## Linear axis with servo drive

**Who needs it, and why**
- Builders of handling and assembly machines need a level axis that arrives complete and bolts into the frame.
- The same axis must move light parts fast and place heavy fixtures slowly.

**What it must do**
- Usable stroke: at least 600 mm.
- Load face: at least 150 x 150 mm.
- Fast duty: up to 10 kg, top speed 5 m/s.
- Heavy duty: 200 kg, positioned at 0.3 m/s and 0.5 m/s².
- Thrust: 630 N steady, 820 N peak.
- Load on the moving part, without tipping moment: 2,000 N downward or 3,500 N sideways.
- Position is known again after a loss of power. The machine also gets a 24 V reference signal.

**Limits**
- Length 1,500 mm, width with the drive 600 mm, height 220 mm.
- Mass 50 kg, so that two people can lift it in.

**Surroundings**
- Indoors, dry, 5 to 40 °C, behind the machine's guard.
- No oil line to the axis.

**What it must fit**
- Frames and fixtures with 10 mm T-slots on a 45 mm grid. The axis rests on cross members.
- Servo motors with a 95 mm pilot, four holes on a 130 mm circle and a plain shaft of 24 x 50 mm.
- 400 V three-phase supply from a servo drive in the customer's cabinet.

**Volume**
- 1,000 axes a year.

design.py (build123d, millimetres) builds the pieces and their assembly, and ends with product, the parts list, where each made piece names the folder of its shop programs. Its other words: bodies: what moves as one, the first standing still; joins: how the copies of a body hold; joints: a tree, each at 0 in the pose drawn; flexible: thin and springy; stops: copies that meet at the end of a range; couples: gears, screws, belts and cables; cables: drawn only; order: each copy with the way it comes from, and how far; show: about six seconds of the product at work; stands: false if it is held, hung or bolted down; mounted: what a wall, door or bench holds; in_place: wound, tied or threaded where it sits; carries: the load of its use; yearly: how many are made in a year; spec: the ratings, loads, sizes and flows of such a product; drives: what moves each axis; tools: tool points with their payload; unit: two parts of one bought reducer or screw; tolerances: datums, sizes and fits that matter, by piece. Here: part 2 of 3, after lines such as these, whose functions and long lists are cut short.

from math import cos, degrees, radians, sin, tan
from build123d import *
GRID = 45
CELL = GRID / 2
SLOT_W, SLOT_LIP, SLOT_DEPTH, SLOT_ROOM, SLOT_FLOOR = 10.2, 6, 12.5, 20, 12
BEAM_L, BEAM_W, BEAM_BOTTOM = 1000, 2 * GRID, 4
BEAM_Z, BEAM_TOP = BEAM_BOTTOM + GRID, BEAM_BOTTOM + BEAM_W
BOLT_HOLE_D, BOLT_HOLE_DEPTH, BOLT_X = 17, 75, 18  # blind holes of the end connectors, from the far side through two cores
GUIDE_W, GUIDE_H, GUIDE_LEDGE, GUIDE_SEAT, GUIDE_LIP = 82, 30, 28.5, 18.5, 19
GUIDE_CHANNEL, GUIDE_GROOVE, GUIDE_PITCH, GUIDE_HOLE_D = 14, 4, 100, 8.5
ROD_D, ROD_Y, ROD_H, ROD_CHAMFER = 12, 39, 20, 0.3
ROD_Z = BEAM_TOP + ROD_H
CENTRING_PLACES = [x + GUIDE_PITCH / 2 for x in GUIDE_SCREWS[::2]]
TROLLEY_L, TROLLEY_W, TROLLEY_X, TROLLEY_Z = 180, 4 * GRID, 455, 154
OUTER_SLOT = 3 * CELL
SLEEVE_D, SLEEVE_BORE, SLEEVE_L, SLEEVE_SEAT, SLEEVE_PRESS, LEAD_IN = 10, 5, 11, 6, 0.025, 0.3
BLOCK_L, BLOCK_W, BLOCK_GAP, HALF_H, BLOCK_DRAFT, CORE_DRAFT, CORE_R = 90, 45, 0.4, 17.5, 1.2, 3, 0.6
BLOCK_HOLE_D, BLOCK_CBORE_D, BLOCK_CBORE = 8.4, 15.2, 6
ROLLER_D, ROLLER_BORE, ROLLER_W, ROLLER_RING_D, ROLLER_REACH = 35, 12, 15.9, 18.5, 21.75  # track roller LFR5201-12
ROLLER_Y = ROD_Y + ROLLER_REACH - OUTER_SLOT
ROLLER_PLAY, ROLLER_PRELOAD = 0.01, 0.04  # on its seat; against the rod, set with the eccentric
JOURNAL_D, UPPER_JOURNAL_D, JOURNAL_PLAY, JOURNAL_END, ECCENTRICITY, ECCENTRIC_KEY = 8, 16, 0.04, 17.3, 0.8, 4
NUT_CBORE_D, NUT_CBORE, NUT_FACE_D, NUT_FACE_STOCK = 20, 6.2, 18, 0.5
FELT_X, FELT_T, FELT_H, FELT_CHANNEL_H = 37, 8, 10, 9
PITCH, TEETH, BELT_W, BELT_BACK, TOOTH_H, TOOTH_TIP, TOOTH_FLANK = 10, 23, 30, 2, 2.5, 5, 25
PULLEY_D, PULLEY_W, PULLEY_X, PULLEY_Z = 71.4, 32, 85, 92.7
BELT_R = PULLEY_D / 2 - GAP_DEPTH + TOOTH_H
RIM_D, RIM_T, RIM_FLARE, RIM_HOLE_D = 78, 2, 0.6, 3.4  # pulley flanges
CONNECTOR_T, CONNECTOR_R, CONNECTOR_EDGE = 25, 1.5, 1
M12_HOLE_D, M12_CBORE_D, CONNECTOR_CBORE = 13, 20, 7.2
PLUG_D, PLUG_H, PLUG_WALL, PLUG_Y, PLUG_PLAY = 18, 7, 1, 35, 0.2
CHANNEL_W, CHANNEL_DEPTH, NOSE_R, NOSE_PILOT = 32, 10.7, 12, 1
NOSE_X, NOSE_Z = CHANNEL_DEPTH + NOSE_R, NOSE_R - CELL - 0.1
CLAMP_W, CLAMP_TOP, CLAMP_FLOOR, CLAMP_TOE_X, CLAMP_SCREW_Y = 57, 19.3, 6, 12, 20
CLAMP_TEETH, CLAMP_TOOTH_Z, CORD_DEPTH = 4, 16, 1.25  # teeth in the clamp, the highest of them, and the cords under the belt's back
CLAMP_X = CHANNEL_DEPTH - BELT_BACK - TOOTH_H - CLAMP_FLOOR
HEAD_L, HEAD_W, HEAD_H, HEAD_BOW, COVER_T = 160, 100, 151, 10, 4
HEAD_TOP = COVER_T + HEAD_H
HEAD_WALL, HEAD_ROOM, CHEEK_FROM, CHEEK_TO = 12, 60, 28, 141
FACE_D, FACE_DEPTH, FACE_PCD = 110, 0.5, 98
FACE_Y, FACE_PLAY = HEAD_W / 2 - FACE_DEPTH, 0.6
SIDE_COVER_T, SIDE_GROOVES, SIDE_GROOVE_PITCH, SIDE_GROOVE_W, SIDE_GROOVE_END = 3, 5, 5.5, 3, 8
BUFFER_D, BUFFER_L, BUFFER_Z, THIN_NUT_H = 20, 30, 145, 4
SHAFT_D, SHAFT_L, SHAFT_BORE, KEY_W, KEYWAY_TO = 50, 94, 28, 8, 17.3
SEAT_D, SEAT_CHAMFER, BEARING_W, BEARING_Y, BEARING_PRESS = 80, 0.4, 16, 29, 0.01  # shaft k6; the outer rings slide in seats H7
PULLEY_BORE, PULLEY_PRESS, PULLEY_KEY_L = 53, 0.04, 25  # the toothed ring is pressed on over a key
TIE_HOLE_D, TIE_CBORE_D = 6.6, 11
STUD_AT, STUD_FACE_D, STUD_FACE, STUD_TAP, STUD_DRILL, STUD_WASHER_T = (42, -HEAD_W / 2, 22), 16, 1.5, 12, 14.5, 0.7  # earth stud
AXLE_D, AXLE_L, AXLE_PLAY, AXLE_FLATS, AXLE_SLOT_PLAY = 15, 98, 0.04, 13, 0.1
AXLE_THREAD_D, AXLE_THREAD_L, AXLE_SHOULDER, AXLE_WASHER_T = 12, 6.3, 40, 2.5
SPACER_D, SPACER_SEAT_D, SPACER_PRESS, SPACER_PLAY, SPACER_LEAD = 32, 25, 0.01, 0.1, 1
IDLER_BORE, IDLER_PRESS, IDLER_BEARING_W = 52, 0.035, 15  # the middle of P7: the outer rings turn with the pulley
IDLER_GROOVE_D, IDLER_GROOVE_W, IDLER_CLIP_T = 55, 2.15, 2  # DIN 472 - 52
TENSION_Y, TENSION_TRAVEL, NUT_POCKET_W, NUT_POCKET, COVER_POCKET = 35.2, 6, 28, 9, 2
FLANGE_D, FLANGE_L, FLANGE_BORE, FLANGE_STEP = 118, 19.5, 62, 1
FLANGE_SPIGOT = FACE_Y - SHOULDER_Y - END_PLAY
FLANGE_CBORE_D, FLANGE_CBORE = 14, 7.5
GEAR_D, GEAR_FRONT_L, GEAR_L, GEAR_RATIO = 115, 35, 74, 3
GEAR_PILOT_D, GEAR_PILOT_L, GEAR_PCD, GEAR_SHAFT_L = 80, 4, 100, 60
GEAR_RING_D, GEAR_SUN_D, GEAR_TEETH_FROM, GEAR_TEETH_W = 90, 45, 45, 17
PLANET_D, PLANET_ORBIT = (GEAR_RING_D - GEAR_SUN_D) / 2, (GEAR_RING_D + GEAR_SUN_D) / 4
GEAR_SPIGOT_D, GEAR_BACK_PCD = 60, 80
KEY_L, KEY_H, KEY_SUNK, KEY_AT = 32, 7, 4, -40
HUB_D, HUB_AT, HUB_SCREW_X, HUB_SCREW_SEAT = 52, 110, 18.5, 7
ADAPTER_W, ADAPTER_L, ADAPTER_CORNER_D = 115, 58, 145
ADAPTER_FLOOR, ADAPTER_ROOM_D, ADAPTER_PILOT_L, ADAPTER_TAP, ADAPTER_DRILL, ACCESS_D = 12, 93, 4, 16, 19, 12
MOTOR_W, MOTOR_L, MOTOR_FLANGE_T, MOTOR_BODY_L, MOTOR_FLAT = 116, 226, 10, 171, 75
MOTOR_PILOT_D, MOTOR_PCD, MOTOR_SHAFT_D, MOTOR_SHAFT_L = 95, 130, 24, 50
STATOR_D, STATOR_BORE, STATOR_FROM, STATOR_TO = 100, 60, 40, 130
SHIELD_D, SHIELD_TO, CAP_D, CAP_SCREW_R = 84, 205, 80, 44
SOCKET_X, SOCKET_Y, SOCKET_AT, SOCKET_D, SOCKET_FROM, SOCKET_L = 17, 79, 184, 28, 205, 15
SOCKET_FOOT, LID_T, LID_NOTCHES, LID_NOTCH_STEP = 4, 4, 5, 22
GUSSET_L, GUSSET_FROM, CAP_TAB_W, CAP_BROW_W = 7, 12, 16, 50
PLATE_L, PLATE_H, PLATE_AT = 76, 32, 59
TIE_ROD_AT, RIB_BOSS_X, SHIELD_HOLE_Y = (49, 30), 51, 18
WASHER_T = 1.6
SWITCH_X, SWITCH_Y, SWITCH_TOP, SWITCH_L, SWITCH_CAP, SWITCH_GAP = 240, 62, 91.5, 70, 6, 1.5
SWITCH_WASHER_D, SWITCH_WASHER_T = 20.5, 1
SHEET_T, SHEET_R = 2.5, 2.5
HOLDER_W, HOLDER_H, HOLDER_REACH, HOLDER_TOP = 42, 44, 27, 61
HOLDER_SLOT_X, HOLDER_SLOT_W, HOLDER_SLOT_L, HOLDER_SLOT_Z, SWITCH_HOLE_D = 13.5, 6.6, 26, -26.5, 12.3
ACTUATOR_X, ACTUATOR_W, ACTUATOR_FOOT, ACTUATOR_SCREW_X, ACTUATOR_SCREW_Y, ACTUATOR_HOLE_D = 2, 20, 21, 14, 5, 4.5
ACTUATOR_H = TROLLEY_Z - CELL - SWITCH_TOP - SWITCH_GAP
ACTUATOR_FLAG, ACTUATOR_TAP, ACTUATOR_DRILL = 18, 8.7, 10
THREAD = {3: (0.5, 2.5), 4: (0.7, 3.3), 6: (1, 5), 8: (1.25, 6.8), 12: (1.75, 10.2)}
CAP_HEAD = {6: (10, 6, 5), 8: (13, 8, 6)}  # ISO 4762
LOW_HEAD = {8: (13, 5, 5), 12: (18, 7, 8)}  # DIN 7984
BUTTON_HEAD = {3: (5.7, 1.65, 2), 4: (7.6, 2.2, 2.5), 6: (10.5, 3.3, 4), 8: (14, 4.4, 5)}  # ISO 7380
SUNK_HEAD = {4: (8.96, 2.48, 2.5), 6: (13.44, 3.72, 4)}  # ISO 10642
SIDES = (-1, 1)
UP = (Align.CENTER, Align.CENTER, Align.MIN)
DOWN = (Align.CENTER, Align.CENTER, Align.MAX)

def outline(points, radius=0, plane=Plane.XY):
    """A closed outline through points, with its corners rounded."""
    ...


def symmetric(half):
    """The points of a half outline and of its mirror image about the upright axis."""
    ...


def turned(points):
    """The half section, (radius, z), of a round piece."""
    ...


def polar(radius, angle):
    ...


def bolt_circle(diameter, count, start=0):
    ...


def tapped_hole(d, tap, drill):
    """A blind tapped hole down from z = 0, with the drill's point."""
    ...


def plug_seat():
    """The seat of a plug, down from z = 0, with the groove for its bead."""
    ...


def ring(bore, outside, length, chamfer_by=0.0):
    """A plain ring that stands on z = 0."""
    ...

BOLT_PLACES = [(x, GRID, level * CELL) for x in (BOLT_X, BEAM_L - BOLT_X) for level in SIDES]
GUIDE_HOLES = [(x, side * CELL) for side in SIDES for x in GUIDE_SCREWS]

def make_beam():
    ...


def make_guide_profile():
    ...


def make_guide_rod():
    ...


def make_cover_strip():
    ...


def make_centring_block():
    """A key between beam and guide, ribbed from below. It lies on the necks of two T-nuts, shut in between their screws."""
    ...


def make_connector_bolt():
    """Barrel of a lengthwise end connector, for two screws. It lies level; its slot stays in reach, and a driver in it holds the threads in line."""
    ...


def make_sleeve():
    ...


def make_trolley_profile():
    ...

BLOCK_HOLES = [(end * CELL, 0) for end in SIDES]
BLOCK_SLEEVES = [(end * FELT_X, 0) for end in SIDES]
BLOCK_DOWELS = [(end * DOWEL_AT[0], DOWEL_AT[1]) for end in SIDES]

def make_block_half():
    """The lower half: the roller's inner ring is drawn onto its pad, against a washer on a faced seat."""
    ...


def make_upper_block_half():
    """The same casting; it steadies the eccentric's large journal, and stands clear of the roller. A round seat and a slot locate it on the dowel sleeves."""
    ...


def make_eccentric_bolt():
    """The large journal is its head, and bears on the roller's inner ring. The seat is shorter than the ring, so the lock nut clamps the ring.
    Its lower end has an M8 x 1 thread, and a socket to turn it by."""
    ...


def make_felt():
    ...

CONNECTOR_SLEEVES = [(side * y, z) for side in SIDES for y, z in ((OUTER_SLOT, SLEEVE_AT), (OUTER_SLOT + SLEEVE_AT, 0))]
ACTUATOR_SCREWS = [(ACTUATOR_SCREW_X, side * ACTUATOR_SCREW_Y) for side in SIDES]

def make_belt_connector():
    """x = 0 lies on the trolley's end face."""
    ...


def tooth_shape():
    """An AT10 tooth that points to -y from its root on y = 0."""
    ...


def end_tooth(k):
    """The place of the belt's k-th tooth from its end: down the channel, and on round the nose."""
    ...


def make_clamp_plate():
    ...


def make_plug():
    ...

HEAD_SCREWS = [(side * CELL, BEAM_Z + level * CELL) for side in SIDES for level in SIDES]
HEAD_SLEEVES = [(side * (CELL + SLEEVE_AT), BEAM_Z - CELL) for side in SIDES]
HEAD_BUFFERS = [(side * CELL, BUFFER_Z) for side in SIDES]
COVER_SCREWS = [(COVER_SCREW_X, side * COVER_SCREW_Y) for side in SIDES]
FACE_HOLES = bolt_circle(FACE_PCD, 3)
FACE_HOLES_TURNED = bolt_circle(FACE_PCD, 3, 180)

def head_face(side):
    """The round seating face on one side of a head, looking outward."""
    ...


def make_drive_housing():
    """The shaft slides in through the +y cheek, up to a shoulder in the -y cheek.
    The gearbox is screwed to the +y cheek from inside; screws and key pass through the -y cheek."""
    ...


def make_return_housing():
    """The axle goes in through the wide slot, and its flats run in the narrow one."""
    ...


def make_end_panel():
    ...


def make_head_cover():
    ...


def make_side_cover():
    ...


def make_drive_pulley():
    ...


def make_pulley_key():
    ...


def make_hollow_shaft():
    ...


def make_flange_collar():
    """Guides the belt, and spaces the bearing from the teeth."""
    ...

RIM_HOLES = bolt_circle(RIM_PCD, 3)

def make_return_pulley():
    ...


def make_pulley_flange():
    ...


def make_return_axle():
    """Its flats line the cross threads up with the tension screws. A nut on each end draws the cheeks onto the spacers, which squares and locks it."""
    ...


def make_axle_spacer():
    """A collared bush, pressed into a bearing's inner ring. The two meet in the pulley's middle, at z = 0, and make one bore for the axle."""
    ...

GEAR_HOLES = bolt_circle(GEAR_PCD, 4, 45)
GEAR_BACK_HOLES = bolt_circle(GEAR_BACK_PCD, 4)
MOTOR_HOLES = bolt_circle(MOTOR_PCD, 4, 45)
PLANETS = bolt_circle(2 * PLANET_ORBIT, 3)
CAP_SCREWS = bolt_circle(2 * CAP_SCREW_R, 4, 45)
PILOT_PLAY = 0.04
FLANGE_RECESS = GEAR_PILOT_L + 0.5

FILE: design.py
def make_gearbox_flange():
    spigot, rim, pilot = (SEAT_D - PILOT_PLAY) / 2, FLANGE_D / 2, GEAR_PILOT_D / 2
    with BuildPart() as flange:
        revolve(turned([(FLANGE_BORE / 2, -FLANGE_SPIGOT), (spigot - 0.3, -FLANGE_SPIGOT), (spigot, 0.3 - FLANGE_SPIGOT), (spigot, 0), (FACE_D / 2, 0),
                        (FACE_D / 2, FLANGE_STEP), (rim - 0.5, FLANGE_STEP), (rim, FLANGE_STEP + 0.5), (rim, FLANGE_L - 1), (rim - 1, FLANGE_L),
                        (pilot + 0.5, FLANGE_L), (pilot, FLANGE_L - 0.5), (pilot, FLANGE_L - FLANGE_RECESS), (FLANGE_BORE / 2, FLANGE_L - FLANGE_RECESS)]), Axis.Z)
        with Locations(*[Plane((x, y, 0), z_dir=(0, 0, -1)) for x, y in GEAR_HOLES]):
            CounterBoreHole(GUIDE_HOLE_D / 2, FLANGE_CBORE_D / 2, FLANGE_CBORE)
        with Locations(*FACE_HOLES_TURNED):
            Hole(3)
    return flange.part


ACCESS_AT = (HUB_SCREW_X, -ADAPTER_W / 2, HUB_AT - GEAR_L)  # the key reaches the clamp hub from below


def make_motor_adapter():
    spigot, room, pilot = GEAR_SPIGOT_D / 2, ADAPTER_ROOM_D / 2, MOTOR_PILOT_D / 2
    with BuildPart() as adapter:
        with BuildSketch():
            Rectangle(ADAPTER_W, ADAPTER_W)
            Circle(ADAPTER_CORNER_D / 2, mode=Mode.INTERSECT)
        extrude(amount=ADAPTER_L)
        revolve(turned([(0, 0), (spigot + 0.5, 0), (spigot, 0.5), (spigot, ADAPTER_FLOOR), (room, ADAPTER_FLOOR), (room, ADAPTER_L - ADAPTER_PILOT_L),
                        (pilot, ADAPTER_L - ADAPTER_PILOT_L), (pilot, ADAPTER_L - 0.5), (pilot + 0.5, ADAPTER_L), (0, ADAPTER_L)]), Axis.Z, mode=Mode.SUBTRACT)
        with Locations(*GEAR_BACK_HOLES):
            Hole(TIE_HOLE_D / 2)
        with Locations(*[(x, y, ADAPTER_L) for x, y in MOTOR_HOLES]):
            add(tapped_hole(8, ADAPTER_TAP, ADAPTER_DRILL), mode=Mode.SUBTRACT)
        with Locations(Plane(ACCESS_AT, z_dir=(0, -1, 0))):
            Hole(ACCESS_D / 2, ADAPTER_W / 4)
            add(plug_seat(), mode=Mode.SUBTRACT)
    return adapter.part


def make_gearbox_front():
    rim = GEAR_D / 2
    with BuildPart() as front:
        revolve(turned([(18, -GEAR_PILOT_L), (GEAR_PILOT_D / 2 - 0.5, -GEAR_PILOT_L), ((GEAR_PILOT_D - PILOT_PLAY) / 2, 0.5 - GEAR_PILOT_L), ((GEAR_PILOT_D - PILOT_PLAY) / 2, 0),
                        (rim - 1, 0), (rim, 1), (rim, GEAR_FRONT_L - 0.4), (rim - 0.4, GEAR_FRONT_L), (31, GEAR_FRONT_L), (31, 0), (18, 0)]), Axis.Z)
        with Locations(*GEAR_HOLES):
            Cylinder(4, 16, align=UP, mode=Mode.SUBTRACT)
    return front.part


def make_gearbox_ring():
    rim, spigot, wall = GEAR_D / 2, (GEAR_SPIGOT_D - PILOT_PLAY) / 2, GEAR_L - 10
    with BuildPart() as gear:
        revolve(turned([(GEAR_RING_D / 2, GEAR_FRONT_L), (rim - 0.4, GEAR_FRONT_L), (rim, GEAR_FRONT_L + 0.4), (rim, GEAR_L), (spigot, GEAR_L), (spigot, GEAR_L + 3),
                        (23.5, GEAR_L + 3), (23.5, wall), (GEAR_RING_D / 2, wall)]), Axis.Z)
        with Locations(*GEAR_BACK_HOLES):
            Hole(3)
    return gear.part


def key_outline():
    with BuildSketch(Plane.YZ.offset(SHAFT_BORE / 2 - KEY_SUNK)) as sketch:
        with Locations((0, KEY_AT)):
            SlotOverall(KEY_L, KEY_W, rotation=90)
    return sketch.sketch


def make_planet_carrier():
    shaft, web = SHAFT_BORE / 2 - 0.01, GEAR_TEETH_FROM - 1
    with BuildPart() as carrier:
        revolve(turned([(0, -GEAR_SHAFT_L), (shaft - 1, -GEAR_SHAFT_L), (shaft, 1 - GEAR_SHAFT_L), (shaft, -5), (17.5, -5), (17.5, 14), (20, 14),
                        (20, GEAR_FRONT_L - 14), (17.5, GEAR_FRONT_L - 14), (17.5, GEAR_FRONT_L + 1), (GEAR_RING_D / 2 - 2, GEAR_FRONT_L + 1), (GEAR_RING_D / 2 - 2, web), (0, web)]), Axis.Z)
        with Locations(*[(x, y, web) for x, y in PLANETS]):
            Cylinder(5, GEAR_TEETH_W + 1, align=UP)
        extrude(key_outline(), KEY_H, mode=Mode.SUBTRACT)
    return carrier.part


def make_planet():
    return ring(10, PLANET_D - 0.4, GEAR_TEETH_W)


def make_key():
    with BuildPart() as key:
        extrude(key_outline(), KEY_H)
    return key.part


def make_clamp_hub():
    """The sun wheel with its slit hub, which grips the motor's shaft."""
    sun_to, bore, end = GEAR_TEETH_FROM + GEAR_TEETH_W, MOTOR_SHAFT_D / 2, HUB_AT + 10
    floor = GEAR_L + ADAPTER_L - MOTOR_SHAFT_L - 2
    with BuildPart() as hub:
        revolve(turned([(0, GEAR_TEETH_FROM), (GEAR_SUN_D / 2, GEAR_TEETH_FROM), (GEAR_SUN_D / 2, sun_to), (15, sun_to), (15, HUB_AT - 10), (HUB_D / 2, HUB_AT - 10),
                        (HUB_D / 2, end), (bore + 0.5, end), (bore, end - 0.5), (bore, floor), (0, floor)]), Axis.Z)
        with Locations((0, 0, floor + 6)):
            Box(HUB_D, 2, end, align=(Align.MIN, Align.CENTER, Align.MIN), mode=Mode.SUBTRACT)
        with Locations(Plane((HUB_SCREW_X, -HUB_SCREW_SEAT, HUB_AT), z_dir=(0, -1, 0))):
            Cylinder(TIE_CBORE_D / 2, HUB_D, align=UP, mode=Mode.SUBTRACT)
            Cylinder(TIE_HOLE_D / 2, HUB_SCREW_SEAT, align=DOWN, mode=Mode.SUBTRACT)
            Hole(3)
    return hub.part


def motor_section():
    """Square, with a flute down each corner for the flange screws."""
    half, flat = MOTOR_W / 2, MOTOR_FLAT / 2
    corner = [(half, flat - 2), (half - 2, flat), (flat + 4, flat), (flat, flat + 4), (flat, half - 2), (flat - 2, half)]
    return outline(symmetric([*[(x, -y) for x, y in reversed(corner)], *corner]), 2)


def make_motor_housing():
    with BuildPart() as housing:
        with BuildSketch():
            RectangleRounded(MOTOR_W, MOTOR_W, 9)
            with Locations(*MOTOR_HOLES):
                Circle(4.5, mode=Mode.SUBTRACT)
        extrude(amount=MOTOR_FLANGE_T)
        extrude(motor_section(), MOTOR_BODY_L - 4, dir=(0, 0, 1))
        half, back = MOTOR_W / 2, MOTOR_FLANGE_T + GUSSET_L
        for turn in range(0, 360, 90):  # the flange runs out into the body beside each flute
            for side in SIDES:
                facet = [(side * GUSSET_FROM, half, MOTOR_FLANGE_T), (side * MOTOR_FLAT / 2, half - 2.5, MOTOR_FLANGE_T), (side * MOTOR_FLAT / 2, half - 0.5, back)]
                extrude(Rot(0, 0, turn) * Face(Wire.make_polygon(facet)), 4, dir=(*polar(1, turn + 90), 0), mode=Mode.SUBTRACT)
        with Locations(Plane((-half, 0, 7), z_dir=(-1, 0, 0))):
            Hole(1.25, 3)
        Cylinder((MOTOR_PILOT_D - PILOT_PLAY) / 2, 3, align=DOWN)
        revolve(turned([(0, -3), (15.5, -3), (15.5, 2), (31, 2), (31, 18), (STATOR_D / 2, 18), (STATOR_D / 2, MOTOR_BODY_L), (0, MOTOR_BODY_L)]), Axis.Z, mode=Mode.SUBTRACT)
        with Locations(Plane((0, MOTOR_W / 2, 8), z_dir=(0, 1, 0))):  # for a lifting eye
            CounterSinkHole(2.5, 3.5, 10, 90)
        with Locations(Plane((15, MOTOR_W / 2, 28), z_dir=(0, 1, 0))):  # earth point
            CounterSinkHole(1.5, 3.5, 5, 120)
    return housing.part


def make_motor_shield():
    """Rear bearing shield with its ribs, the sockets' plinth and the encoder's room."""
    back = Plane.XY.offset(MOTOR_BODY_L)
    with BuildPart() as shield:
        extrude(back * motor_section(), 4, dir=(0, 0, -1))
        chamfer(shield.edges().group_by(Axis.Z)[-1], 0.8)
        with BuildSketch(back):
            Circle(SHIELD_D / 2)
            with Locations(*CAP_SCREWS):
                Circle(5)
        extrude(amount=SHIELD_TO - MOTOR_BODY_L)
        with BuildSketch(back):
            RectangleRounded(2 * SOCKET_X + SOCKET_D + 2, MOTOR_W / 2, 3, align=(Align.CENTER, Align.MIN))
        extrude(amount=SOCKET_D)
        with BuildSketch(back):
            with GridLocations(0, 14, 1, 2):
                RectangleRounded(MOTOR_W - 2, 4, 1)
            Rectangle(MOTOR_W - 14, 14)
            with GridLocations(2 * RIB_BOSS_X, 0, 2, 1):
                Circle(4.5)
                Circle(2.1, mode=Mode.SUBTRACT)
        extrude(amount=SOCKET_D)
        with Locations(back), GridLocations(2 * TIE_ROD_AT[0], 2 * SHIELD_HOLE_Y, 2, 2):
            Cylinder(2, 3, align=DOWN, mode=Mode.SUBTRACT)
        with BuildSketch(back):  # heads of the tie screws
            with GridLocations(2 * TIE_ROD_AT[0], 2 * TIE_ROD_AT[1], 2, 2):
                Circle(4.25)
                RegularPolygon(2, 6, major_radius=False, mode=Mode.SUBTRACT)
        extrude(amount=4)
        revolve(turned([(0, 160), (23.5, 160), (23.5, 181), (12, 181), (12, 186), (37, 186), (37, SHIELD_TO), (0, SHIELD_TO)]), Axis.Z, mode=Mode.SUBTRACT)
        with Locations(*[Plane((side * SOCKET_X, MOTOR_W / 2, SOCKET_AT), z_dir=(0, 1, 0)) for side in SIDES]):
            Cylinder(6, 12, align=DOWN, mode=Mode.SUBTRACT)
        with Locations((-SOCKET_X, 41, 175), (SOCKET_X, 39, 187)):  # ways for the leads
            Box(12, 26, 18, mode=Mode.SUBTRACT)
    return shield.part


def make_encoder_cap():
    with BuildPart() as cap:
        with Locations((0, 0, SHIELD_TO)):
            Cone(CAP_D / 2 + 0.5, CAP_D / 2 - 0.5, MOTOR_L - SHIELD_TO, align=UP)
        fillet(cap.edges().sort_by(Axis.Z)[-1], 2.5)
        with BuildSketch(Plane.XY.offset(SHIELD_TO)):
            Circle(SHIELD_D / 2 + 0.5)
            with Locations(*CAP_SCREWS):
                Circle(5)
        extrude(amount=4)
        with BuildSketch(Plane.XY.offset(SHIELD_TO)):
            RectangleRounded(CAP_TAB_W, CAP_D / 2 + 4, 1.5, align=(Align.CENTER, Align.MIN))
        extrude(amount=MOTOR_L - SHIELD_TO)
        with BuildSketch(Plane.XY.offset(SHIELD_TO)):  # a brow on both sides of the tab
            Circle(SHIELD_D / 2)
            Rectangle(CAP_BROW_W, SHIELD_D, align=(Align.CENTER, Align.MIN), mode=Mode.INTERSECT)
        extrude(amount=MOTOR_L - SHIELD_TO - 4)
        with BuildSketch(Plane.XY.offset(SHIELD_TO + 4)):  # heads of its screws
            with Locations(*CAP_SCREWS):
                Circle(3.2)
                RegularPolygon(1.5, 6, major_radius=False, mode=Mode.SUBTRACT)
        extrude(amount=3)
        with Locations((0, 0, SHIELD_TO)):
            Cylinder(37, MOTOR_L - SHIELD_TO - 3, align=UP, mode=Mode.SUBTRACT)
    return cap.part


def make_motor_stator():
    bore, rim = STATOR_BORE / 2, STATOR_D / 2
    with BuildPart() as stator:
        revolve(outline([(bore + 2, STATOR_FROM - 16), (rim - 3, STATOR_FROM - 16), (rim - 3, STATOR_TO + 16), (bore + 2, STATOR_TO + 16)], 5, Plane.XZ), Axis.Z)
        with Locations((0, 0, STATOR_FROM)):
            add(ring(STATOR_BORE, STATOR_D, STATOR_TO - STATOR_FROM))
    return stator.part


def make_motor_rotor():
    shaft, magnets = MOTOR_SHAFT_D / 2, STATOR_BORE / 2 - 0.7
    with BuildPart() as rotor:
        revolve(turned([(0, -MOTOR_SHAFT_L), (shaft - 1, -MOTOR_SHAFT_L), (shaft, 1 - MOTOR_SHAFT_L), (shaft, 0), (15, 0), (15, 18), (18, 18), (18, STATOR_FROM),
                        (magnets, STATOR_FROM), (magnets, STATOR_TO), (13, STATOR_TO), (13, 167), (10, 167), (10, 184), (5, 184), (5, 202), (0, 202)]), Axis.Z)
    return rotor.part


def make_encoder():
    with BuildPart() as encoder:
        revolve(turned([(5.2, 186), (25, 186), (25, 212), (22, 212), (22, 206), (0, 206), (0, 203), (5.2, 203)]), Axis.Z)
    return encoder.part


def make_encoder_board():
    with BuildPart() as board:
        with Locations((0, 0, 212)):
            Cylinder(36, 1.6, align=UP)
        with Locations((0, 0, 213.6)), GridLocations(22, 0, 2, 1):
            Box(10, 10, 1.5, align=UP)
    return board.part


def make_socket_elbow():
    """Angled housing of an M23 socket; its foot stands on y = 0, and its mouth looks along z."""
    rise, r, neck = SOCKET_Y - MOTOR_W / 2, SOCKET_D / 2, SOCKET_FROM - SOCKET_AT
    top = Plane.ZX.offset(rise + r)
    with BuildSketch() as drop:  # seen from above, x toward the mouth
        Circle(r)
        add(outline([(neck - 3, -r / 2), (neck - 3, r / 2), polar(r, 60), polar(r, -60)]))
    with BuildPart() as elbow:
        with Locations(Plane.ZX):
            Cylinder(r - 0.5, rise + r - LID_T, align=UP)
        with BuildSketch(Plane.ZX):
            RectangleRounded(SOCKET_D + 1, SOCKET_D + 1, 3)
        extrude(amount=SOCKET_FOOT)
        with Locations((0, rise, 0)):
            Cylinder(r - 1.2, neck, align=UP)
        with Locations((0, rise, neck)):
            Cylinder(r - 0.4, 2.5, align=DOWN)
        extrude(top * drop.sketch, LID_T, dir=(0, -1, 0), taper=-8)
        with BuildSketch(top):  # the lid's grip
            with PolarLocations(r + 0.3, LID_NOTCHES, 180 - LID_NOTCH_STEP * (LID_NOTCHES - 1) / 2, LID_NOTCH_STEP * LID_NOTCHES):
                Rectangle(3, 2.4)
        extrude(amount=-2, mode=Mode.SUBTRACT)
        for plane, places in ((top, [polar(r - 2.5, -100)]), (Plane.ZX.offset(SOCKET_FOOT), bolt_circle(2 * r + 5, 4, 45))):  # screws of lid and foot
            with BuildSketch(plane):
                with Locations(*places):
                    Circle(2.3)
                    RegularPolygon(1, 6, major_radius=False, mode=Mode.SUBTRACT)
            extrude(amount=1.8)
        with Locations((0, rise, 0)):
            Cylinder(8, neck, align=UP, mode=Mode.SUBTRACT)
        with Locations(Plane.ZX):
            Cylinder(9, rise + 9, align=UP, mode=Mode.SUBTRACT)
    return elbow.part


def make_socket():
    """M23 x 1 barrel with its insert and pins."""
    with BuildPart() as socket:
        revolve(turned([(0, 0), (12.5, 0), (12.5, 4), (11, 4), (11, 5.5), (11.5, 6), (11.5, SOCKET_L - 0.6), (10.9, SOCKET_L), (9.8, SOCKET_L), (9.8, 6), (0, 6)]), Axis.Z)
        with Locations((0, 0, 6)), Locations((0, 0), *bolt_circle(12, 8)):
            Cylinder(0.9, 7, align=UP)
    return socket.part


def make_rating_plate():
    with BuildPart() as plate:
        with BuildSketch(Plane.YZ.offset(-MOTOR_W / 2)):
            with Locations((0, PLATE_AT)):
                RectangleRounded(PLATE_H, PLATE_L, 2)
        extrude(amount=-0.5)
    return plate.part


# Reference switch


def angle_section(across, down, flag):
    """A bent strip with its outer corner at the origin: one leg toward +u, the other toward -v, which may end in a flag toward -u."""
    end = [(0, -down), (SHEET_T, -down)]
    bends = [((SHEET_T, -SHEET_T), (0, 0))]
    if flag:
        end = [(0, SHEET_T - down), (SHEET_T - flag, SHEET_T - down), (SHEET_T - flag, -down), (SHEET_T, -down)]
        bends.append((end[0], end[-1]))
    with BuildSketch() as section:
        add(outline([(0, 0), *end, (SHEET_T, -SHEET_T), (across, -SHEET_T), (across, 0)]))
        for inside, outside in bends:
            fillet(section.vertices().sort_by_distance(inside)[0], SHEET_R)
            fillet(section.vertices().sort_by_distance(outside)[0], SHEET_R + SHEET_T)
    return section.sketch


SHEET_CORNER = 2


def bent_angle(across, down, width, flag=0):
    with BuildPart() as angle:
        extrude(Plane.XZ * angle_section(across, down, flag), width / 2, both=True)
        upright = angle.edges().filter_by(Axis.Z).group_by(Axis.X)
        fillet(upright[-1] + (upright[0] if flag else angle.edges().filter_by(Axis.X).group_by(Axis.Z)[0]), SHEET_CORNER)
    return angle.part


def make_switch_holder():
    with BuildPart() as holder:
        add(bent_angle(HOLDER_REACH, HOLDER_H, HOLDER_W))
        with Locations((SWITCH_Y - GRID, 0)):
            Hole(SWITCH_HOLE_D / 2)
        with BuildSketch(Plane.YZ):
            with Locations(*[(side * HOLDER_SLOT_X, HOLDER_SLOT_Z) for side in SIDES]):
                SlotOverall(HOLDER_SLOT_L, HOLDER_SLOT_W, rotation=90)
        extrude(amount=SHEET_T, mode=Mode.SUBTRACT)
    return holder.part


def make_switch_actuator():
    """Its flag lies under the roller block, and covers the switch's whole face."""
    with BuildPart() as actuator:
        add(bent_angle(ACTUATOR_FOOT, ACTUATOR_H, ACTUATOR_W, ACTUATOR_FLAG))
        with Locations(*ACTUATOR_SCREWS):
            Hole(ACTUATOR_HOLE_D / 2)
    return actuator.part


def make_switch():
    """Its sensing face is at z = 0, and its M12 plug at the lower end."""
    with BuildPart() as switch:
        revolve(turned([(0, -SWITCH_CAP), (6, -SWITCH_CAP), (6, 16 - SWITCH_L), (5.2, 15 - SWITCH_L), (5.2, 9 - SWITCH_L), (6, 8 - SWITCH_L), (6, 0.6 - SWITCH_L),
                        (5.4, -SWITCH_L), (4.2, -SWITCH_L), (4.2, 8 - SWITCH_L), (0, 8 - SWITCH_L)]), Axis.Z)
        with Locations(*[(x, y, 8 - SWITCH_L) for x, y in bolt_circle(5, 4, 45)]):
            Cylinder(0.5, 6, align=DOWN)
    return switch.part


def make_switch_cap():
    with BuildPart() as cap:
        Cylinder(5.3, SWITCH_CAP, align=DOWN)
        chamfer(cap.edges().sort_by(Axis.Z)[-1], 0.5)
    return cap.part


# Belt, rollers, bearings, buffers and fasteners


def make_belt():
    """From the drive pulley's centre. The belt is one open length; the gap between its ends moves with the trolley,
    so the upper run is drawn through, as the path that the belt takes"""
    span, r = BEAM_L + 2 * PULLEY_X, BELT_R
    count, step = span // PITCH, 360 / TEETH
    teeth = [Location((k * PITCH, r)) for k in range(count + 1)] + [Location(((k + 0.5) * PITCH, -r), 180) for k in range(count)]
    teeth += [Pos(x, 0) * Rot(0, 0, way * k * step) * Pos(0, r) for x, way in ((0, 1), (span, -1)) for k in range(1, TEETH // 2 + 1)]
    with BuildPart() as belt:
        with BuildSketch(Plane.XY.offset(-BELT_W / 2)):
            with Locations((span / 2, 0)):
                SlotCenterToCenter(span, 2 * (r + BELT_BACK))
                SlotCenterToCenter(span, 2 * r, mode=Mode.SUBTRACT)
            with Locations(*teeth):
                add(tooth_shape())
        extrude(amount=BELT_W)
    return belt.part


def make_belt_end():
    """The last teeth of the belt, which turn up round a connector's nose. It has the belt's full section all along"""
    run = PULLEY_Z + BELT_R + BELT_BACK - TROLLEY_Z
    with BuildPart() as end:
        with BuildSketch(Plane.XZ):
            with Locations((NOSE_X, NOSE_Z + GRID / 2)):
                SlotCenterToCenter(GRID, 2 * (NOSE_R + BELT_BACK), rotation=90)
                SlotCenterToCenter(GRID, 2 * NOSE_R, rotation=90, mode=Mode.SUBTRACT)
            with Locations(*[end_tooth(k) for k in range(CLAMP_TEETH + 1)]):
                add(tooth_shape())
            with Locations((0, run)):
                Rectangle(NOSE_X, CLAMP_TOP - run, align=Align.MIN, mode=Mode.INTERSECT)
        extrude(amount=BELT_W / 2, both=True)
    return end.part


def make_roller():
    """Outer ring, with a gothic groove that touches the rod at 30 degrees above and below."""
    arch = ROD_D / 2 + 0.5
    reach, shift = ROLLER_REACH + ROLLER_PRELOAD, polar(arch - ROD_D / 2, 30)
    with BuildSketch(Plane.XZ) as groove:
        with Locations((reach + shift[0], shift[1])):
            Circle(arch)
        with Locations((reach + shift[0], -shift[1])):
            Circle(arch, mode=Mode.INTERSECT)
    with BuildPart() as roller:
        with Locations((0, 0, -ROLLER_W / 2)):
            add(ring(ROLLER_RING_D + 0.06, ROLLER_D, ROLLER_W, 0.5))
        revolve(groove.sketch, Axis.Z, mode=Mode.SUBTRACT)
        with Locations(*[Plane((0, 0, side * ROLLER_W / 2), z_dir=(0, 0, side)) for side in SIDES]):  # its shields lie below the faces
            Cylinder(ROLLER_D / 2 - 3.5, 0.5, align=DOWN, mode=Mode.SUBTRACT)
    return roller.part


def make_roller_inner_ring():
    return ring(ROLLER_BORE, ROLLER_RING_D, ROLLER_W, 0.3)


def ball_track(bore, outside, width, play=0):
    """The room that the balls of a deep groove bearing sweep."""
    return Pos(0, 0, width / 2) * Torus((bore + outside) / 4, 0.14 * (outside - bore) + play, mode=Mode.PRIVATE)


def make_inner_ring(bore, outside, width):
    with BuildPart() as inner:
        add(ring(bore, bore + 0.32 * (outside - bore), width, 0.3))
        add(ball_track(bore, outside, width, 0.03), mode=Mode.SUBTRACT)
    return inner.part


def make_outer_ring(bore, outside, width):
    """With its balls and seals, which lie 0.3 below the faces."""
    inner, land = (bore + 0.32 * (outside - bore)) / 2 + 0.03, (outside - 0.3 * (outside - bore)) / 2
    with BuildPart() as outer:
        revolve(turned([(inner, 0.3), (land, 0.3), (land, 0), (outside / 2 - 0.5, 0), (outside / 2, 0.5), (outside / 2, width - 0.5), (outside / 2 - 0.5, width),
                        (land, width), (land, width - 0.3), (inner, width - 0.3)]), Axis.Z)
        add(ball_track(bore, outside, width))
    return outer.part


def make_circlip(groove, thickness, width):
    """DIN 472, as it sits in its groove."""
    with BuildPart() as clip:
        with BuildSketch():
            Circle(groove / 2)
            with Locations((width / 5, 0)):
                Circle(groove / 2 - 0.8 * width, mode=Mode.SUBTRACT)
            with Locations(*[polar(groove / 2 - 0.75 * width, side * 17) for side in SIDES]):
                Circle(0.6 * width)
                Circle(1.25, mode=Mode.SUBTRACT)
            add(outline([(0, 0), polar(groove, -12), polar(groove, 12)]), mode=Mode.SUBTRACT)
        extrude(amount=thickness)
    return clip.part


def make_buffer():
    """Parabolic rubber buffer; z = 0 is the head's face."""
    foot = THIN_NUT_H + 2
    with BuildPart() as buffer:
        with BuildSketch(Plane.XZ):
            with BuildLine():
                flank = ThreePointArc((BUFFER_D / 2, foot), (8, BUFFER_L - 12), (2.5, BUFFER_L - 1.2))
                tip = RadiusArc(flank @ 1, (0.5, BUFFER_L), -2.5)
                Polyline(tip @ 1, (0, BUFFER_L), (0, foot), flank @ 0)
            make_face()
        revolve(axis=Axis.Z)
    return buffer.part


def make_buffer_stud():
    with BuildPart() as stud:
        revolve(turned([(0, -HEAD_WALL), (3.4, -HEAD_WALL), (4, 0.6 - HEAD_WALL), (4, THIN_NUT_H), (BUFFER_D / 2, THIN_NUT_H), (BUFFER_D / 2, THIN_NUT_H + 2), (0, THIN_NUT_H + 2)]), Axis.Z)
    return stud.part


T_NUT_FROM, T_NUT_TO, T_NUT_L, T_NUT_BALL_D = 3, 12, 16, 3


def make_t_nut(d):
    """For a 10 slot whose face is z = 0. A sprung ball presses on the slot's floor, and keeps the nut where it is put."""
    neck, wing = SLOT_W / 2 - 0.2, SLOT_ROOM / 2 - 0.5
    with BuildPart() as nut:
        extrude(outline(symmetric([(SLOT_FLOOR / 2 - 0.2, -T_NUT_TO), (wing, -8.3), (wing, -SLOT_LIP), (neck, -SLOT_LIP), (neck, -T_NUT_FROM)]), plane=Plane.YZ), T_NUT_L / 2, both=True)
        with Locations((T_NUT_L / 2 - 2, 0, T_NUT_BALL_D / 2 - SLOT_DEPTH)):
            Sphere(T_NUT_BALL_D / 2, rotation=(90, 0, 0))
        Hole(d / 2)
    return nut.part


def shank(d, length):
    tip = min(0.12 * d, 0.6)
    return [(0, -length), (d / 2 - tip, -length), (d / 2, tip - length)]


def key_socket(key, top):
    with BuildSketch(Plane.XY.offset(top)) as socket:
        RegularPolygon(key / 2, 6, major_radius=False)
    return socket.sketch


def make_socket_screw(heads, d, length):
    across, high, key = heads[d]
    with BuildPart() as screw:
        revolve(turned([*shank(d, length), (d / 2, 0), (across / 2, 0), (across / 2, 0.9 * high), (across / 2 - 0.1 * high, high), (0, high)]), Axis.Z)
        extrude(key_socket(key, high), -0.55 * high, mode=Mode.SUBTRACT)
    return screw.part


def make_button_screw(d, length):
    across, high, key = BUTTON_HEAD[d]
    with BuildPart() as screw:
        with BuildSketch(Plane.XZ):
            with BuildLine():
                Polyline((0.62 * key, high), (0, high), *shank(d, length), (d / 2, 0), (across / 2, 0), (across / 2, 0.15 * high))
                RadiusArc((across / 2, 0.15 * high), (0.62 * key, high), -0.5 * across)
            make_face()
        revolve(axis=Axis.Z)
        extrude(key_socket(key, high), -0.6 * high, mode=Mode.SUBTRACT)
    return screw.part


def make_countersunk_screw(d, length):
    across, high, key = SUNK_HEAD[d]
    with BuildPart() as screw:
        revolve(turned([*shank(d, length), (d / 2, -high), (across / 2, 0), (0, 0)]), Axis.Z)
        extrude(key_socket(key, 0), -0.7 * high, mode=Mode.SUBTRACT)
    return screw.part


def make_nut(d, flats, high):
    with BuildPart() as nut:
        extrude(key_socket(flats, 0), high)
        revolve(turned([(d / 2, 0), (flats / 2 - 0.2, 0), (0.6 * flats, 0.9), (0.6 * flats, high - 0.9), (flats / 2 - 0.2, high), (d / 2, high)]), Axis.Z, mode=Mode.INTERSECT)
    return nut.part


# Places


def facing(point, way):
    """A place whose z looks that way."""
    return Plane(point, z_dir=way).location


FLIP = Rot(180, 0, 0)
DRIVE_HEAD, RETURN_HEAD = Rot(0, 0, 180), Pos(BEAM_L, 0, 0)
HEADS = [DRIVE_HEAD, RETURN_HEAD]
DRIVE_AXIS = Pos(-PULLEY_X, 0, PULLEY_Z) * Rot(90, 0, 0)
RETURN_AXIS = Pos(BEAM_L + PULLEY_X, 0, PULLEY_Z) * Rot(90, 0, 0)
KEY_UP, TOOTH_DOWN = Rot(0, 0, 90), Rot(0, 0, -90)
BOTH_WAYS = [Location(), FLIP]
FLANGE = DRIVE_AXIS * Pos(0, 0, FACE_Y)
GEARBOX = FLANGE * Pos(0, 0, FLANGE_L)
ADAPTER = GEARBOX * Pos(0, 0, GEAR_L)
MOTOR = ADAPTER * Pos(0, 0, ADAPTER_L)
HEAD_COVERS = [head * place for place in (Pos(0, 0, HEAD_TOP), Pos(0, 0, COVER_T) * FLIP) for head in HEADS]
SIDE_COVERS = [DRIVE_HEAD * head_face(-1).location * Rot(0, 0, 180), *[RETURN_HEAD * head_face(side).location for side in SIDES]]
BUFFERS = [head * facing((0, y, z), (-1, 0, 0)) for head in HEADS for y, z in HEAD_BUFFERS]
BLOCKS = [Pos(TROLLEY_X + end * (TROLLEY_L - BLOCK_L) / 2, side * OUTER_SLOT, ROD_Z) * Rot(0, 0, 90 - side * 90) for side in SIDES for end in SIDES]
ROLLERS = [block * Pos(0, ROLLER_Y) for block in BLOCKS]
CONNECTORS = [Pos(TROLLEY_X + end * TROLLEY_L / 2, 0, TROLLEY_Z) * Rot(0, 0, 90 - end * 90) for end in SIDES]
ACTUATOR = CONNECTORS[0] * Pos(ACTUATOR_X, SWITCH_Y, -CELL)
STUD = DRIVE_HEAD * facing(STUD_AT, (0, -1, 0)) * Pos(0, 0, -STUD_FACE)
SWITCH = Pos(SWITCH_X, -SWITCH_Y, 0)
SWITCH_SEATS = [SWITCH * Pos(0, 0, HOLDER_TOP), SWITCH * Pos(0, 0, HOLDER_TOP - SHEET_T) * FLIP]
HOLDER_SCREWS = [Pos(SWITCH_X + side * HOLDER_SLOT_X, -GRID, BEAM_Z - CELL) * Rot(90, 0, 0) for side in SIDES]

if __name__ == "__main__":
    rod, centring_block, connector_bolt, sleeve = make_guide_rod(), make_centring_block(), make_connector_bolt(), make_sleeve()
    block_half, upper_half, eccentric, felt = make_block_half(), make_upper_block_half(), make_eccentric_bolt(), make_felt()

    roller, roller_ring, carrier_bearing = make_roller(), make_roller_inner_ring(), ring(35, 62, 14, 0.5)
    connector, clamp_plate, belt_end, plug = make_belt_connector(), make_clamp_plate(), make_belt_end(), make_plug()
    end_panel, head_cover, side_cover, buffer, buffer_stud = make_end_panel(), make_head_cover(), make_side_cover(), make_buffer(), make_buffer_stud()
    collar, pulley_flange, spacer, planet, elbow, socket = make_flange_collar(), make_pulley_flange(), make_axle_spacer(), make_planet(), make_socket_elbow(), make_socket()
    drive_inner, drive_outer = make_inner_ring(SHAFT_D, SEAT_D, BEARING_W), make_outer_ring(SHAFT_D, SEAT_D, BEARING_W)
    return_inner, return_outer = make_inner_ring(SPACER_SEAT_D, IDLER_BORE, IDLER_BEARING_W), make_outer_ring(SPACER_SEAT_D, IDLER_BORE, IDLER_BEARING_W)
    axle_nut, axle_washer, switch_washer = make_nut(AXLE_THREAD_D, 18, 6), ring(13, 24, AXLE_WASHER_T), ring(12.5, SWITCH_WASHER_D, SWITCH_WASHER_T)
    t_nut, holder_nut, buffer_nut, lock_nut, switch_nut = make_t_nut(8), make_t_nut(6), make_nut(8, 13, THIN_NUT_H), make_nut(8, 13, THIN_NUT_H), make_nut(12, 17, THIN_NUT_H)
    guide_screw, block_screw, flange_screw = (make_socket_screw(LOW_HEAD, 8, length) for length in (30, 40, 25))
    tie_screw, tension_screw, adapter_screw = (make_socket_screw(CAP_HEAD, 6, length) for length in (30, 65, 20))
    connector_screw, motor_screw = make_socket_screw(LOW_HEAD, 12, 40), make_socket_screw(CAP_HEAD, 8, 25)
    head_screw, holder_screw, actuator_screw, rim_screw = make_button_screw(8, 40), make_button_screw(6, 16), make_button_screw(4, 10), make_button_screw(3, 8)
    cover_screw, clamp_screw = make_countersunk_screw(4, 10), make_countersunk_screw(6, 20)
    washer, holder_washer = ring(8.4, 16, WASHER_T), ring(6.4, 12, WASHER_T)

    assembly = Compound(children=[
        Pos(0, 0, BEAM_Z) * make_beam(),  # Beam-1
        Pos(0, 0, BEAM_TOP) * make_guide_profile(),  # Guide profile-1
        *[Pos(0, side * ROD_Y, ROD_Z) * rod for side in SIDES],  # Guide rod
        Pos(0, 0, BEAM_TOP + GUIDE_LEDGE) * make_cover_strip(),  # Cover strip-1
        *[Pos(x, CELL, BEAM_TOP - T_NUT_FROM) * centring_block for x in CENTRING_PLACES],  # Centring block
        *[Pos(x, y, BEAM_TOP) * t_nut for x, y in GUIDE_HOLES],  # Guide nut
        *[Pos(x, y, BEAM_TOP + GUIDE_SEAT) * guide_screw for x, y in GUIDE_HOLES],  # Guide screw
        *[Pos(x, y - BOLT_HOLE_DEPTH, BEAM_Z + z) * Rot(-90, 0, 0) * connector_bolt for x, y, z in BOLT_PLACES],  # Connector bolt
        DRIVE_HEAD * make_drive_housing(),  # Drive housing-1
        RETURN_HEAD * make_return_housing(),  # Return housing-1
        *[head * facing((SLEEVE_SEAT, y, z), (-1, 0, 0)) * sleeve for head in HEADS for y, z in HEAD_SLEEVES],  # Head sleeve
        *[head * facing((HEAD_WALL, y, z), (1, 0, 0)) * head_screw for head in HEADS for y, z in HEAD_SCREWS],  # Head screw
        *[head * Pos(0, 0, COVER_T) * end_panel for head in HEADS],  # End panel
        *[place * head_cover for place in HEAD_COVERS[:2]],  # Top cover
        *[place * head_cover for place in HEAD_COVERS[2:]],  # Bottom cover
        *[place * Pos(x, y, COVER_T) * cover_screw for place in HEAD_COVERS for x, y in COVER_SCREWS],  # Cover screw
        *[place * side_cover for place in SIDE_COVERS],  # Side cover
        *[place * Pos(x, y, SIDE_COVER_T) * cover_screw for place in SIDE_COVERS for x, y in FACE_HOLES],  # Side cover screw
        *[place * buffer for place in BUFFERS],  # Buffer
        *[place * buffer_stud for place in BUFFERS],  # Buffer stud
        *[place * buffer_nut for place in BUFFERS],  # Buffer nut
        DRIVE_AXIS * KEY_UP * make_hollow_shaft(),  # Hollow shaft-1
        DRIVE_AXIS * KEY_UP * make_pulley_key(),  # Pulley key-1
        DRIVE_AXIS * TOOTH_DOWN * make_drive_pulley(),  # Drive pulley-1
        *[DRIVE_AXIS * way * Pos(0, 0, PULLEY_W / 2) * collar for way in BOTH_WAYS],  # Flange collar
        *[DRIVE_AXIS * way * Pos(0, 0, BEARING_Y) * drive_inner for way in BOTH_WAYS],  # Drive bearing inner
        *[DRIVE_AXIS * way * Pos(0, 0, BEARING_Y) * drive_outer for way in BOTH_WAYS],  # Drive bearing outer
        RETURN_AXIS * TOOTH_DOWN * make_return_pulley(),  # Return pulley-1
        *[RETURN_AXIS * TOOTH_DOWN * way * Pos(0, 0, PULLEY_W / 2) * pulley_flange for way in BOTH_WAYS],  # Pulley flange
        *[RETURN_AXIS * TOOTH_DOWN * way * Pos(x, y, PULLEY_W / 2 + RIM_T) * rim_screw for way in BOTH_WAYS for x, y in RIM_HOLES],  # Pulley screw
        *[RETURN_AXIS * way * Pos(0, 0, IDLER_CLIP_T / 2) * return_inner for way in BOTH_WAYS],  # Return bearing inner
        *[RETURN_AXIS * way * Pos(0, 0, IDLER_CLIP_T / 2) * return_outer for way in BOTH_WAYS],  # Return bearing outer
        RETURN_AXIS * Pos(0, 0, -IDLER_CLIP_T / 2) * make_circlip(IDLER_GROOVE_D, IDLER_CLIP_T, 4.7),  # Return circlip-1
        RETURN_AXIS * make_return_axle(),  # Return axle-1
        *[RETURN_AXIS * way * spacer for way in BOTH_WAYS],  # Axle spacer
        *[RETURN_AXIS * way * Pos(0, 0, FACE_Y - NUT_POCKET) * axle_washer for way in BOTH_WAYS],  # Axle washer
        *[RETURN_AXIS * way * Pos(0, 0, FACE_Y - NUT_POCKET + AXLE_WASHER_T) * axle_nut for way in BOTH_WAYS],  # Axle nut
        *[RETURN_HEAD * facing((CHEEK_TO, side * TENSION_Y, PULLEY_Z), (1, 0, 0)) * tension_screw for side in SIDES],  # Tension screw
        DRIVE_AXIS * make_belt(),  # Belt-1
        Pos(TROLLEY_X, 0, TROLLEY_Z) * make_trolley_profile(),  # Trolley profile-1
        *[block * Rot(0, 180, 0) * block_half for block in BLOCKS],  # Block half
        *[block * upper_half for block in BLOCKS],  # Upper block half
        *[block * Pos(x, y, -SLEEVE_SEAT) * sleeve for block in BLOCKS for x, y in BLOCK_DOWELS],  # Dowel sleeve
        *[block * Pos(x, y, HALF_H - SLEEVE_SEAT) * sleeve for block in BLOCKS for x, y in BLOCK_SLEEVES],  # Block sleeve
        *[place * eccentric for place in ROLLERS],  # Eccentric bolt
        *[place * Pos(0, 0, NUT_CBORE - HALF_H - WASHER_T) * washer for place in ROLLERS],  # Eccentric washer
        *[place * Pos(0, 0, NUT_CBORE - HALF_H - WASHER_T - THIN_NUT_H) * lock_nut for place in ROLLERS],  # Lock nut
        *[place * Pos(ECCENTRICITY, 0, -ROLLER_W / 2) * roller_ring for place in ROLLERS],  # Roller inner ring
        *[place * Pos(ECCENTRICITY, 0) * roller for place in ROLLERS],  # Roller
        *[block * Pos(end * FELT_X - FELT_T / 2, ROD_Y - OUTER_SLOT) * Plane.YZ.location * felt for block in BLOCKS for end in SIDES],  # Felt
        *[block * Pos(x, y, HALF_H) * FLIP * t_nut for block in BLOCKS for x, y in BLOCK_HOLES],  # Block nut
        *[block * Pos(x, y, BLOCK_CBORE - HALF_H) * FLIP * block_screw for block in BLOCKS for x, y in BLOCK_HOLES],  # Block screw
        *[place * connector for place in CONNECTORS],  # Belt connector
        *[place * belt_end for place in CONNECTORS],  # Belt end
        *[place * clamp_plate for place in CONNECTORS],  # Clamp plate
        *[place * facing((CLAMP_X, side * CLAMP_SCREW_Y, 0), (-1, 0, 0)) * clamp_screw for place in CONNECTORS for side in SIDES],  # Clamp screw
        *[place * facing((SLEEVE_SEAT, y, z), (-1, 0, 0)) * sleeve for place in CONNECTORS for y, z in CONNECTOR_SLEEVES],  # Connector sleeve
        *[place * facing((CONNECTOR_T - CONNECTOR_CBORE, side * OUTER_SLOT, 0), (1, 0, 0)) * connector_screw for place in CONNECTORS for side in SIDES],  # Connector screw
        *[place * facing((CONNECTOR_T - PLUG_H, side * PLUG_Y, 0), (1, 0, 0)) * plug for place in CONNECTORS for side in SIDES],  # Plug
        ACTUATOR * make_switch_actuator(),  # Switch actuator-1
        *[ACTUATOR * Pos(x, y, -SHEET_T) * FLIP * actuator_screw for x, y in ACTUATOR_SCREWS],  # Actuator screw
        FLANGE * make_gearbox_flange(),  # Gearbox flange-1
        *[FLANGE * Pos(x, y, FLANGE_CBORE) * FLIP * flange_screw for x, y in GEAR_HOLES],  # Flange screw
        *[DRIVE_AXIS * Pos(x, y, HEAD_ROOM / 2) * FLIP * tie_screw for x, y in FACE_HOLES_TURNED],  # Tie screw
        GEARBOX * make_gearbox_front(),  # Gearbox front-1
        GEARBOX * make_gearbox_ring(),  # Gearbox ring-1
        GEARBOX * KEY_UP * make_planet_carrier(),  # Planet carrier-1
        *[GEARBOX * KEY_UP * Pos(x, y, GEAR_TEETH_FROM) * planet for x, y in PLANETS],  # Planet
        *[GEARBOX * Pos(0, 0, z) * carrier_bearing for z in (0, GEAR_FRONT_L - 14)],  # Carrier bearing
        GEARBOX * Pos(0, 0, GEAR_L - 9) * ring(30, 47, 9, 0.3),  # Sun bearing-1
        GEARBOX * make_clamp_hub(),  # Clamp hub-1
        GEARBOX * facing((HUB_SCREW_X, -HUB_SCREW_SEAT, HUB_AT), (0, -1, 0)) * adapter_screw,  # Hub screw-1
        GEARBOX * KEY_UP * make_key(),  # Key-1
        ADAPTER * make_motor_adapter(),  # Motor adapter-1
        *[ADAPTER * Pos(x, y, ADAPTER_FLOOR) * adapter_screw for x, y in GEAR_BACK_HOLES],  # Adapter screw
        ADAPTER * facing(ACCESS_AT, (0, -1, 0)) * Pos(0, 0, -PLUG_H) * plug,  # Adapter plug-1
        MOTOR * make_motor_housing(),  # Motor housing-1
        MOTOR * make_motor_stator(),  # Motor stator-1
        MOTOR * make_motor_rotor(),  # Motor rotor-1
        MOTOR * Pos(0, 0, 2) * ring(30, 62, 16, 0.5),  # Motor front bearing-1
        MOTOR * Pos(0, 0, MOTOR_BODY_L - 4) * ring(20, 47, 14, 0.5),  # Motor rear bearing-1
        MOTOR * make_motor_shield(),  # Motor shield-1
        MOTOR * make_encoder(),  # Encoder-1
        MOTOR * make_encoder_board(),  # Encoder board-1
        MOTOR * make_encoder_cap(),  # Encoder cap-1
        *[MOTOR * Pos(side * SOCKET_X, MOTOR_W / 2, SOCKET_AT) * elbow for side in SIDES],  # Socket elbow
        *[MOTOR * Pos(side * SOCKET_X, SOCKET_Y, SOCKET_FROM) * socket for side in SIDES],  # Socket
        MOTOR * make_rating_plate(),  # Rating plate-1
        *[MOTOR * Pos(x, y, MOTOR_FLANGE_T) * washer for x, y in MOTOR_HOLES],  # Motor washer
        *[MOTOR * Pos(x, y, MOTOR_FLANGE_T + WASHER_T) * motor_screw for x, y in MOTOR_HOLES],  # Motor screw
        Pos(SWITCH_X, -GRID, HOLDER_TOP) * Rot(0, 0, -90) * make_switch_holder(),  # Switch holder-1
        *[place * holder_nut for place in HOLDER_SCREWS],  # Holder nut
        *[place * Pos(0, 0, SHEET_T) * holder_washer for place in HOLDER_SCREWS],  # Holder washer
        *[place * Pos(0, 0, SHEET_T + WASHER_T) * holder_screw for place in HOLDER_SCREWS],  # Holder screw
        SWITCH * Pos(0, 0, SWITCH_TOP) * make_switch(),  # Switch-1
        SWITCH * Pos(0, 0, SWITCH_TOP) * make_switch_cap(),  # Switch cap-1
        *[place * switch_washer for place in SWITCH_SEATS],  # Switch washer
        *[place * Pos(0, 0, SWITCH_WASHER_T) * switch_nut for place in SWITCH_SEATS],  # Switch nut
        STUD * ring(6.4, 11, STUD_WASHER_T),  # Earth washer-1
        STUD * Pos(0, 0, STUD_WASHER_T) * make_button_screw(6, 10),  # Earth stud-1
    ])


# The product

X, Y, Z = Vector(1, 0, 0), Vector(0, 1, 0), Vector(0, 0, 1)


def copies(name, count, after=0):
    return [f"{name}-{after + k + 1}" for k in range(count)]


def put(names, way, travel):
    return {"put": [names] if isinstance(names, str) else names, "from": list(way), "travel": travel}


def made(folder, material, finish, **more):
    return {"folder": folder, "material": material, "finish": finish, **more}


def thread(male, d, start, end, pitch=None):
    return {"male": male, "d": d, "pitch": pitch or THREAD[d][0], "from": list(start), "to": list(end)}


def low_head_screw(d, length):
    return {"bought": f"low head socket screw DIN 7984 M{d}x{length}", "material": "steel", "finish": "zinc steel", "threads": [thread(True, d, (0, 0, 0), (0, 0, -length))]}


def t_nut_for(d):
    return {"bought": f"T-nut M{d} for slot 10, with retaining ball", "material": "steel", "finish": "zinc steel", "threads": [thread(False, d, (0, 0, -T_NUT_FROM), (0, 0, -T_NUT_TO))]}


def part_of(unit, material, finish, grams, **more):
    return {"bought": unit, "material": material, "finish": finish, "grams": grams, **more}


def on_motor(point, way):
    return ["frame", list((MOTOR * Pos(point)).position), list((Rot(90, 0, 0) * Pos(way)).position)]


def block_steps(k):
    """Roller block k, from its lower half up."""
    outward = Y * SIDES[k // 2]
    return {"group": f"block {k + 1}", "steps": [
        {"put": [f"Block half-{k + 1}"]},
        put(copies("Dowel sleeve", 2, 2 * k), Z, 15),
        {"group": f"roller {k + 1}", "steps": [{"put": [f"Eccentric bolt-{k + 1}"]}, put([f"Roller inner ring-{k + 1}", f"Roller-{k + 1}"], -Z, 30)]},
        put(f"@roller {k + 1}", Z, 25),
        put(f"Upper block half-{k + 1}", Z, 25),
        put(f"Eccentric washer-{k + 1}", -Z, 10),
        put(f"Lock nut-{k + 1}", -Z, 10),
        put(copies("Felt", 2, 2 * k), outward, 55),
        put(copies("Block sleeve", 2, 2 * k), Z, 15)]}


def connector_steps(k):
    """Belt connector k takes its end of the belt, and goes onto the trolley."""
    outward = X * SIDES[k]
    return [{"group": f"connector {k + 1}", "steps": [
                {"put": [f"Belt connector-{k + 1}"]},
                put(copies("Connector sleeve", 4, 4 * k), -outward, 15),
                put(copies("Plug", 2, 2 * k), outward, 15),
                put(f"Belt end-{k + 1}", -outward, 35),
                put(f"Clamp plate-{k + 1}", -outward, 15),
                put(copies("Clamp screw", 2, 2 * k), -outward, 25)]},
            put(f"@connector {k + 1}", outward, 30),
            put(copies("Connector screw", 2, 2 * k), outward, 55)]


def head_steps(k, housing):
    """A housing with its sleeves goes onto the beam, and then takes its buffers."""
    outward = X * SIDES[k]
    buffers = [step for n in (2 * k + 1, 2 * k + 2) for step in (
        {"group": f"buffer {n}", "steps": [{"put": [f"Buffer stud-{n}", f"Buffer-{n}"]}, put(f"Buffer nut-{n}", outward, 20)]}, put(f"@buffer {n}", -outward, 20))]
    return [{"group": f"head {k + 1}", "steps": [{"put": [housing]}, put(copies("Head sleeve", 2, 2 * k), -outward, 15)]},
            put(copies("Connector bolt", 2, 2 * k), Y, BOLT_HOLE_DEPTH + 5),
            put(f"@head {k + 1}", outward, 30),
            put(copies("Head screw", 4, 4 * k), outward, HEAD_L + 40),
            *buffers]


EXTRUDED, ANODISED, BLACK_PLASTIC, BLACK_PAINT = "aluminium 6063-T6", "aluminium", "#35383a plastic", "#26282a paint"
TURNED_STEEL = "free-cutting steel 11SMnPb30"
SERVO = "servo motor 116 x 226, 400 V 9.5 A, 8 Nm, 6000 rpm, with encoder and M23 sockets"
REDUCER = f"planetary gearbox 115, ratio {GEAR_RATIO}, with clamp hub"
TOOTHED_BELT = f"toothed belt 30 AT10, open length {2 * BEAM_L - TROLLEY_L + 630}, polyurethane with steel cords"
TRACK_ROLLER = "track roller bearing LFR5201-12-2Z"
DRIVE_BEARING = "ball bearing 6010-2RS C3"
BUFFER = "parabolic rubber buffer 20 x 26, M8 stud"
SENSOR = "inductive proximity sensor M12 x 70, range 4 mm, 24 V, with M12 plug"

GEARBOX_PARTS = ["Gearbox front-1", "Gearbox ring-1", "Planet carrier-1", *copies("Planet", 3), *copies("Carrier bearing", 2), "Sun bearing-1", "Clamp hub-1"]
MOTOR_PARTS = ["Motor housing-1", "Motor stator-1", "Motor rotor-1", "Motor front bearing-1", "Motor rear bearing-1", "Motor shield-1", "Encoder-1", "Encoder board-1",
               "Encoder cap-1", *copies("Socket elbow", 2), *copies("Socket", 2), "Rating plate-1"]
TROLLEY_END = TROLLEY_L / 2 + CONNECTOR_T + BUFFER_L
TRAVEL = [TROLLEY_END - TROLLEY_X, BEAM_L - TROLLEY_END - TROLLEY_X]
LOAD_POINT = [TROLLEY_X, 0, TROLLEY_Z + CELL]

product = {
    "name": "Belt-driven cam roller linear axis with servo drive",
    "yearly": 1000,
    "pieces": {
        "Beam": made("beam", EXTRUDED, ANODISED),
        "Guide profile": made("guide_profile", EXTRUDED, ANODISED),
        "Guide rod": made("guide_rod", "stainless steel 420", "polished steel"),
        "Cover strip": made("cover_strip", EXTRUDED, ANODISED),
        "Centring block": made("centring_block", "PA6", BLACK_PLASTIC),
        "Guide nut": t_nut_for(8),
        "Guide screw": low_head_screw(8, 30),
        "Connector bolt": made("connector_bolt", TURNED_STEEL, "zinc steel"),
        "Drive housing": made("drive_housing", EXTRUDED, ANODISED),
        "Return housing": made("return_housing", EXTRUDED, ANODISED),
        **{f"{use} sleeve": made("sleeve", TURNED_STEEL, "blackened steel") for use in ("Head", "Dowel", "Block", "Connector")},
        "Head screw": {"bought": "ISO7380 M8x40"},
        "End panel": made("end_panel", EXTRUDED, ANODISED),
        "Top cover": made("head_cover", "PA6-GF30", BLACK_PLASTIC),
        "Bottom cover": made("head_cover", "PA6-GF30", "#d0d2d3 plastic"),
        "Cover screw": {"bought": "ISO10642 M4x10", "finish": "zinc steel"},
        "Side cover": made("side_cover", "PA6-GF30", BLACK_PLASTIC),
        "Side cover screw": {"bought": "ISO10642 M4x10", "finish": "zinc steel"},
        "Buffer": part_of(BUFFER, "rubber NR", "black rubber", 5),
        "Buffer stud": part_of(BUFFER, "steel", "zinc steel", 11, threads=[thread(True, 8, (0, 0, THIN_NUT_H), (0, 0, -HEAD_WALL))]),
        "Buffer nut": {"bought": "ISO4035 M8"},
        "Hollow shaft": made("hollow_shaft", "steel C45", "zinc steel"),
        "Pulley key": {"bought": f"parallel key DIN 6885 A {KEY_W} x {KEY_H} x {PULLEY_KEY_L}", "material": "steel", "finish": "steel"},
        "Drive pulley": made("drive_pulley", "aluminium 6061-T6", ANODISED),
        "Flange collar": made("flange_collar", "aluminium 6061-T6", ANODISED),
        "Drive bearing inner": part_of(DRIVE_BEARING, "steel", "steel", 95),
        "Drive bearing outer": part_of(DRIVE_BEARING, "steel", "steel", 165),
        "Return pulley": made("return_pulley", "aluminium 6061-T6", ANODISED),
        "Pulley flange": made("pulley_flange", "aluminium 6061-T6", ANODISED),
        "Pulley screw": {"bought": "ISO7380 M3x8"},  # with a locking coat to DIN 267-27
        "Return bearing inner": {"bought": "BEARING 6205"},  # 6205-2RS C3, sealed and greased for life
        "Return bearing outer": {"bought": "BEARING 6205"},
        "Return circlip": {"bought": "circlip DIN 472 52 x 2", "material": "spring steel", "finish": "blackened steel", "flexible": True},
        "Return axle": made("return_axle", TURNED_STEEL, "zinc steel", threads=[
            thread(True, AXLE_THREAD_D, (0, 0, side * AXLE_L / 2), (0, 0, side * (AXLE_L / 2 - AXLE_THREAD_L))) for side in SIDES]),
        "Axle washer": {"bought": "ISO7089 M12"},
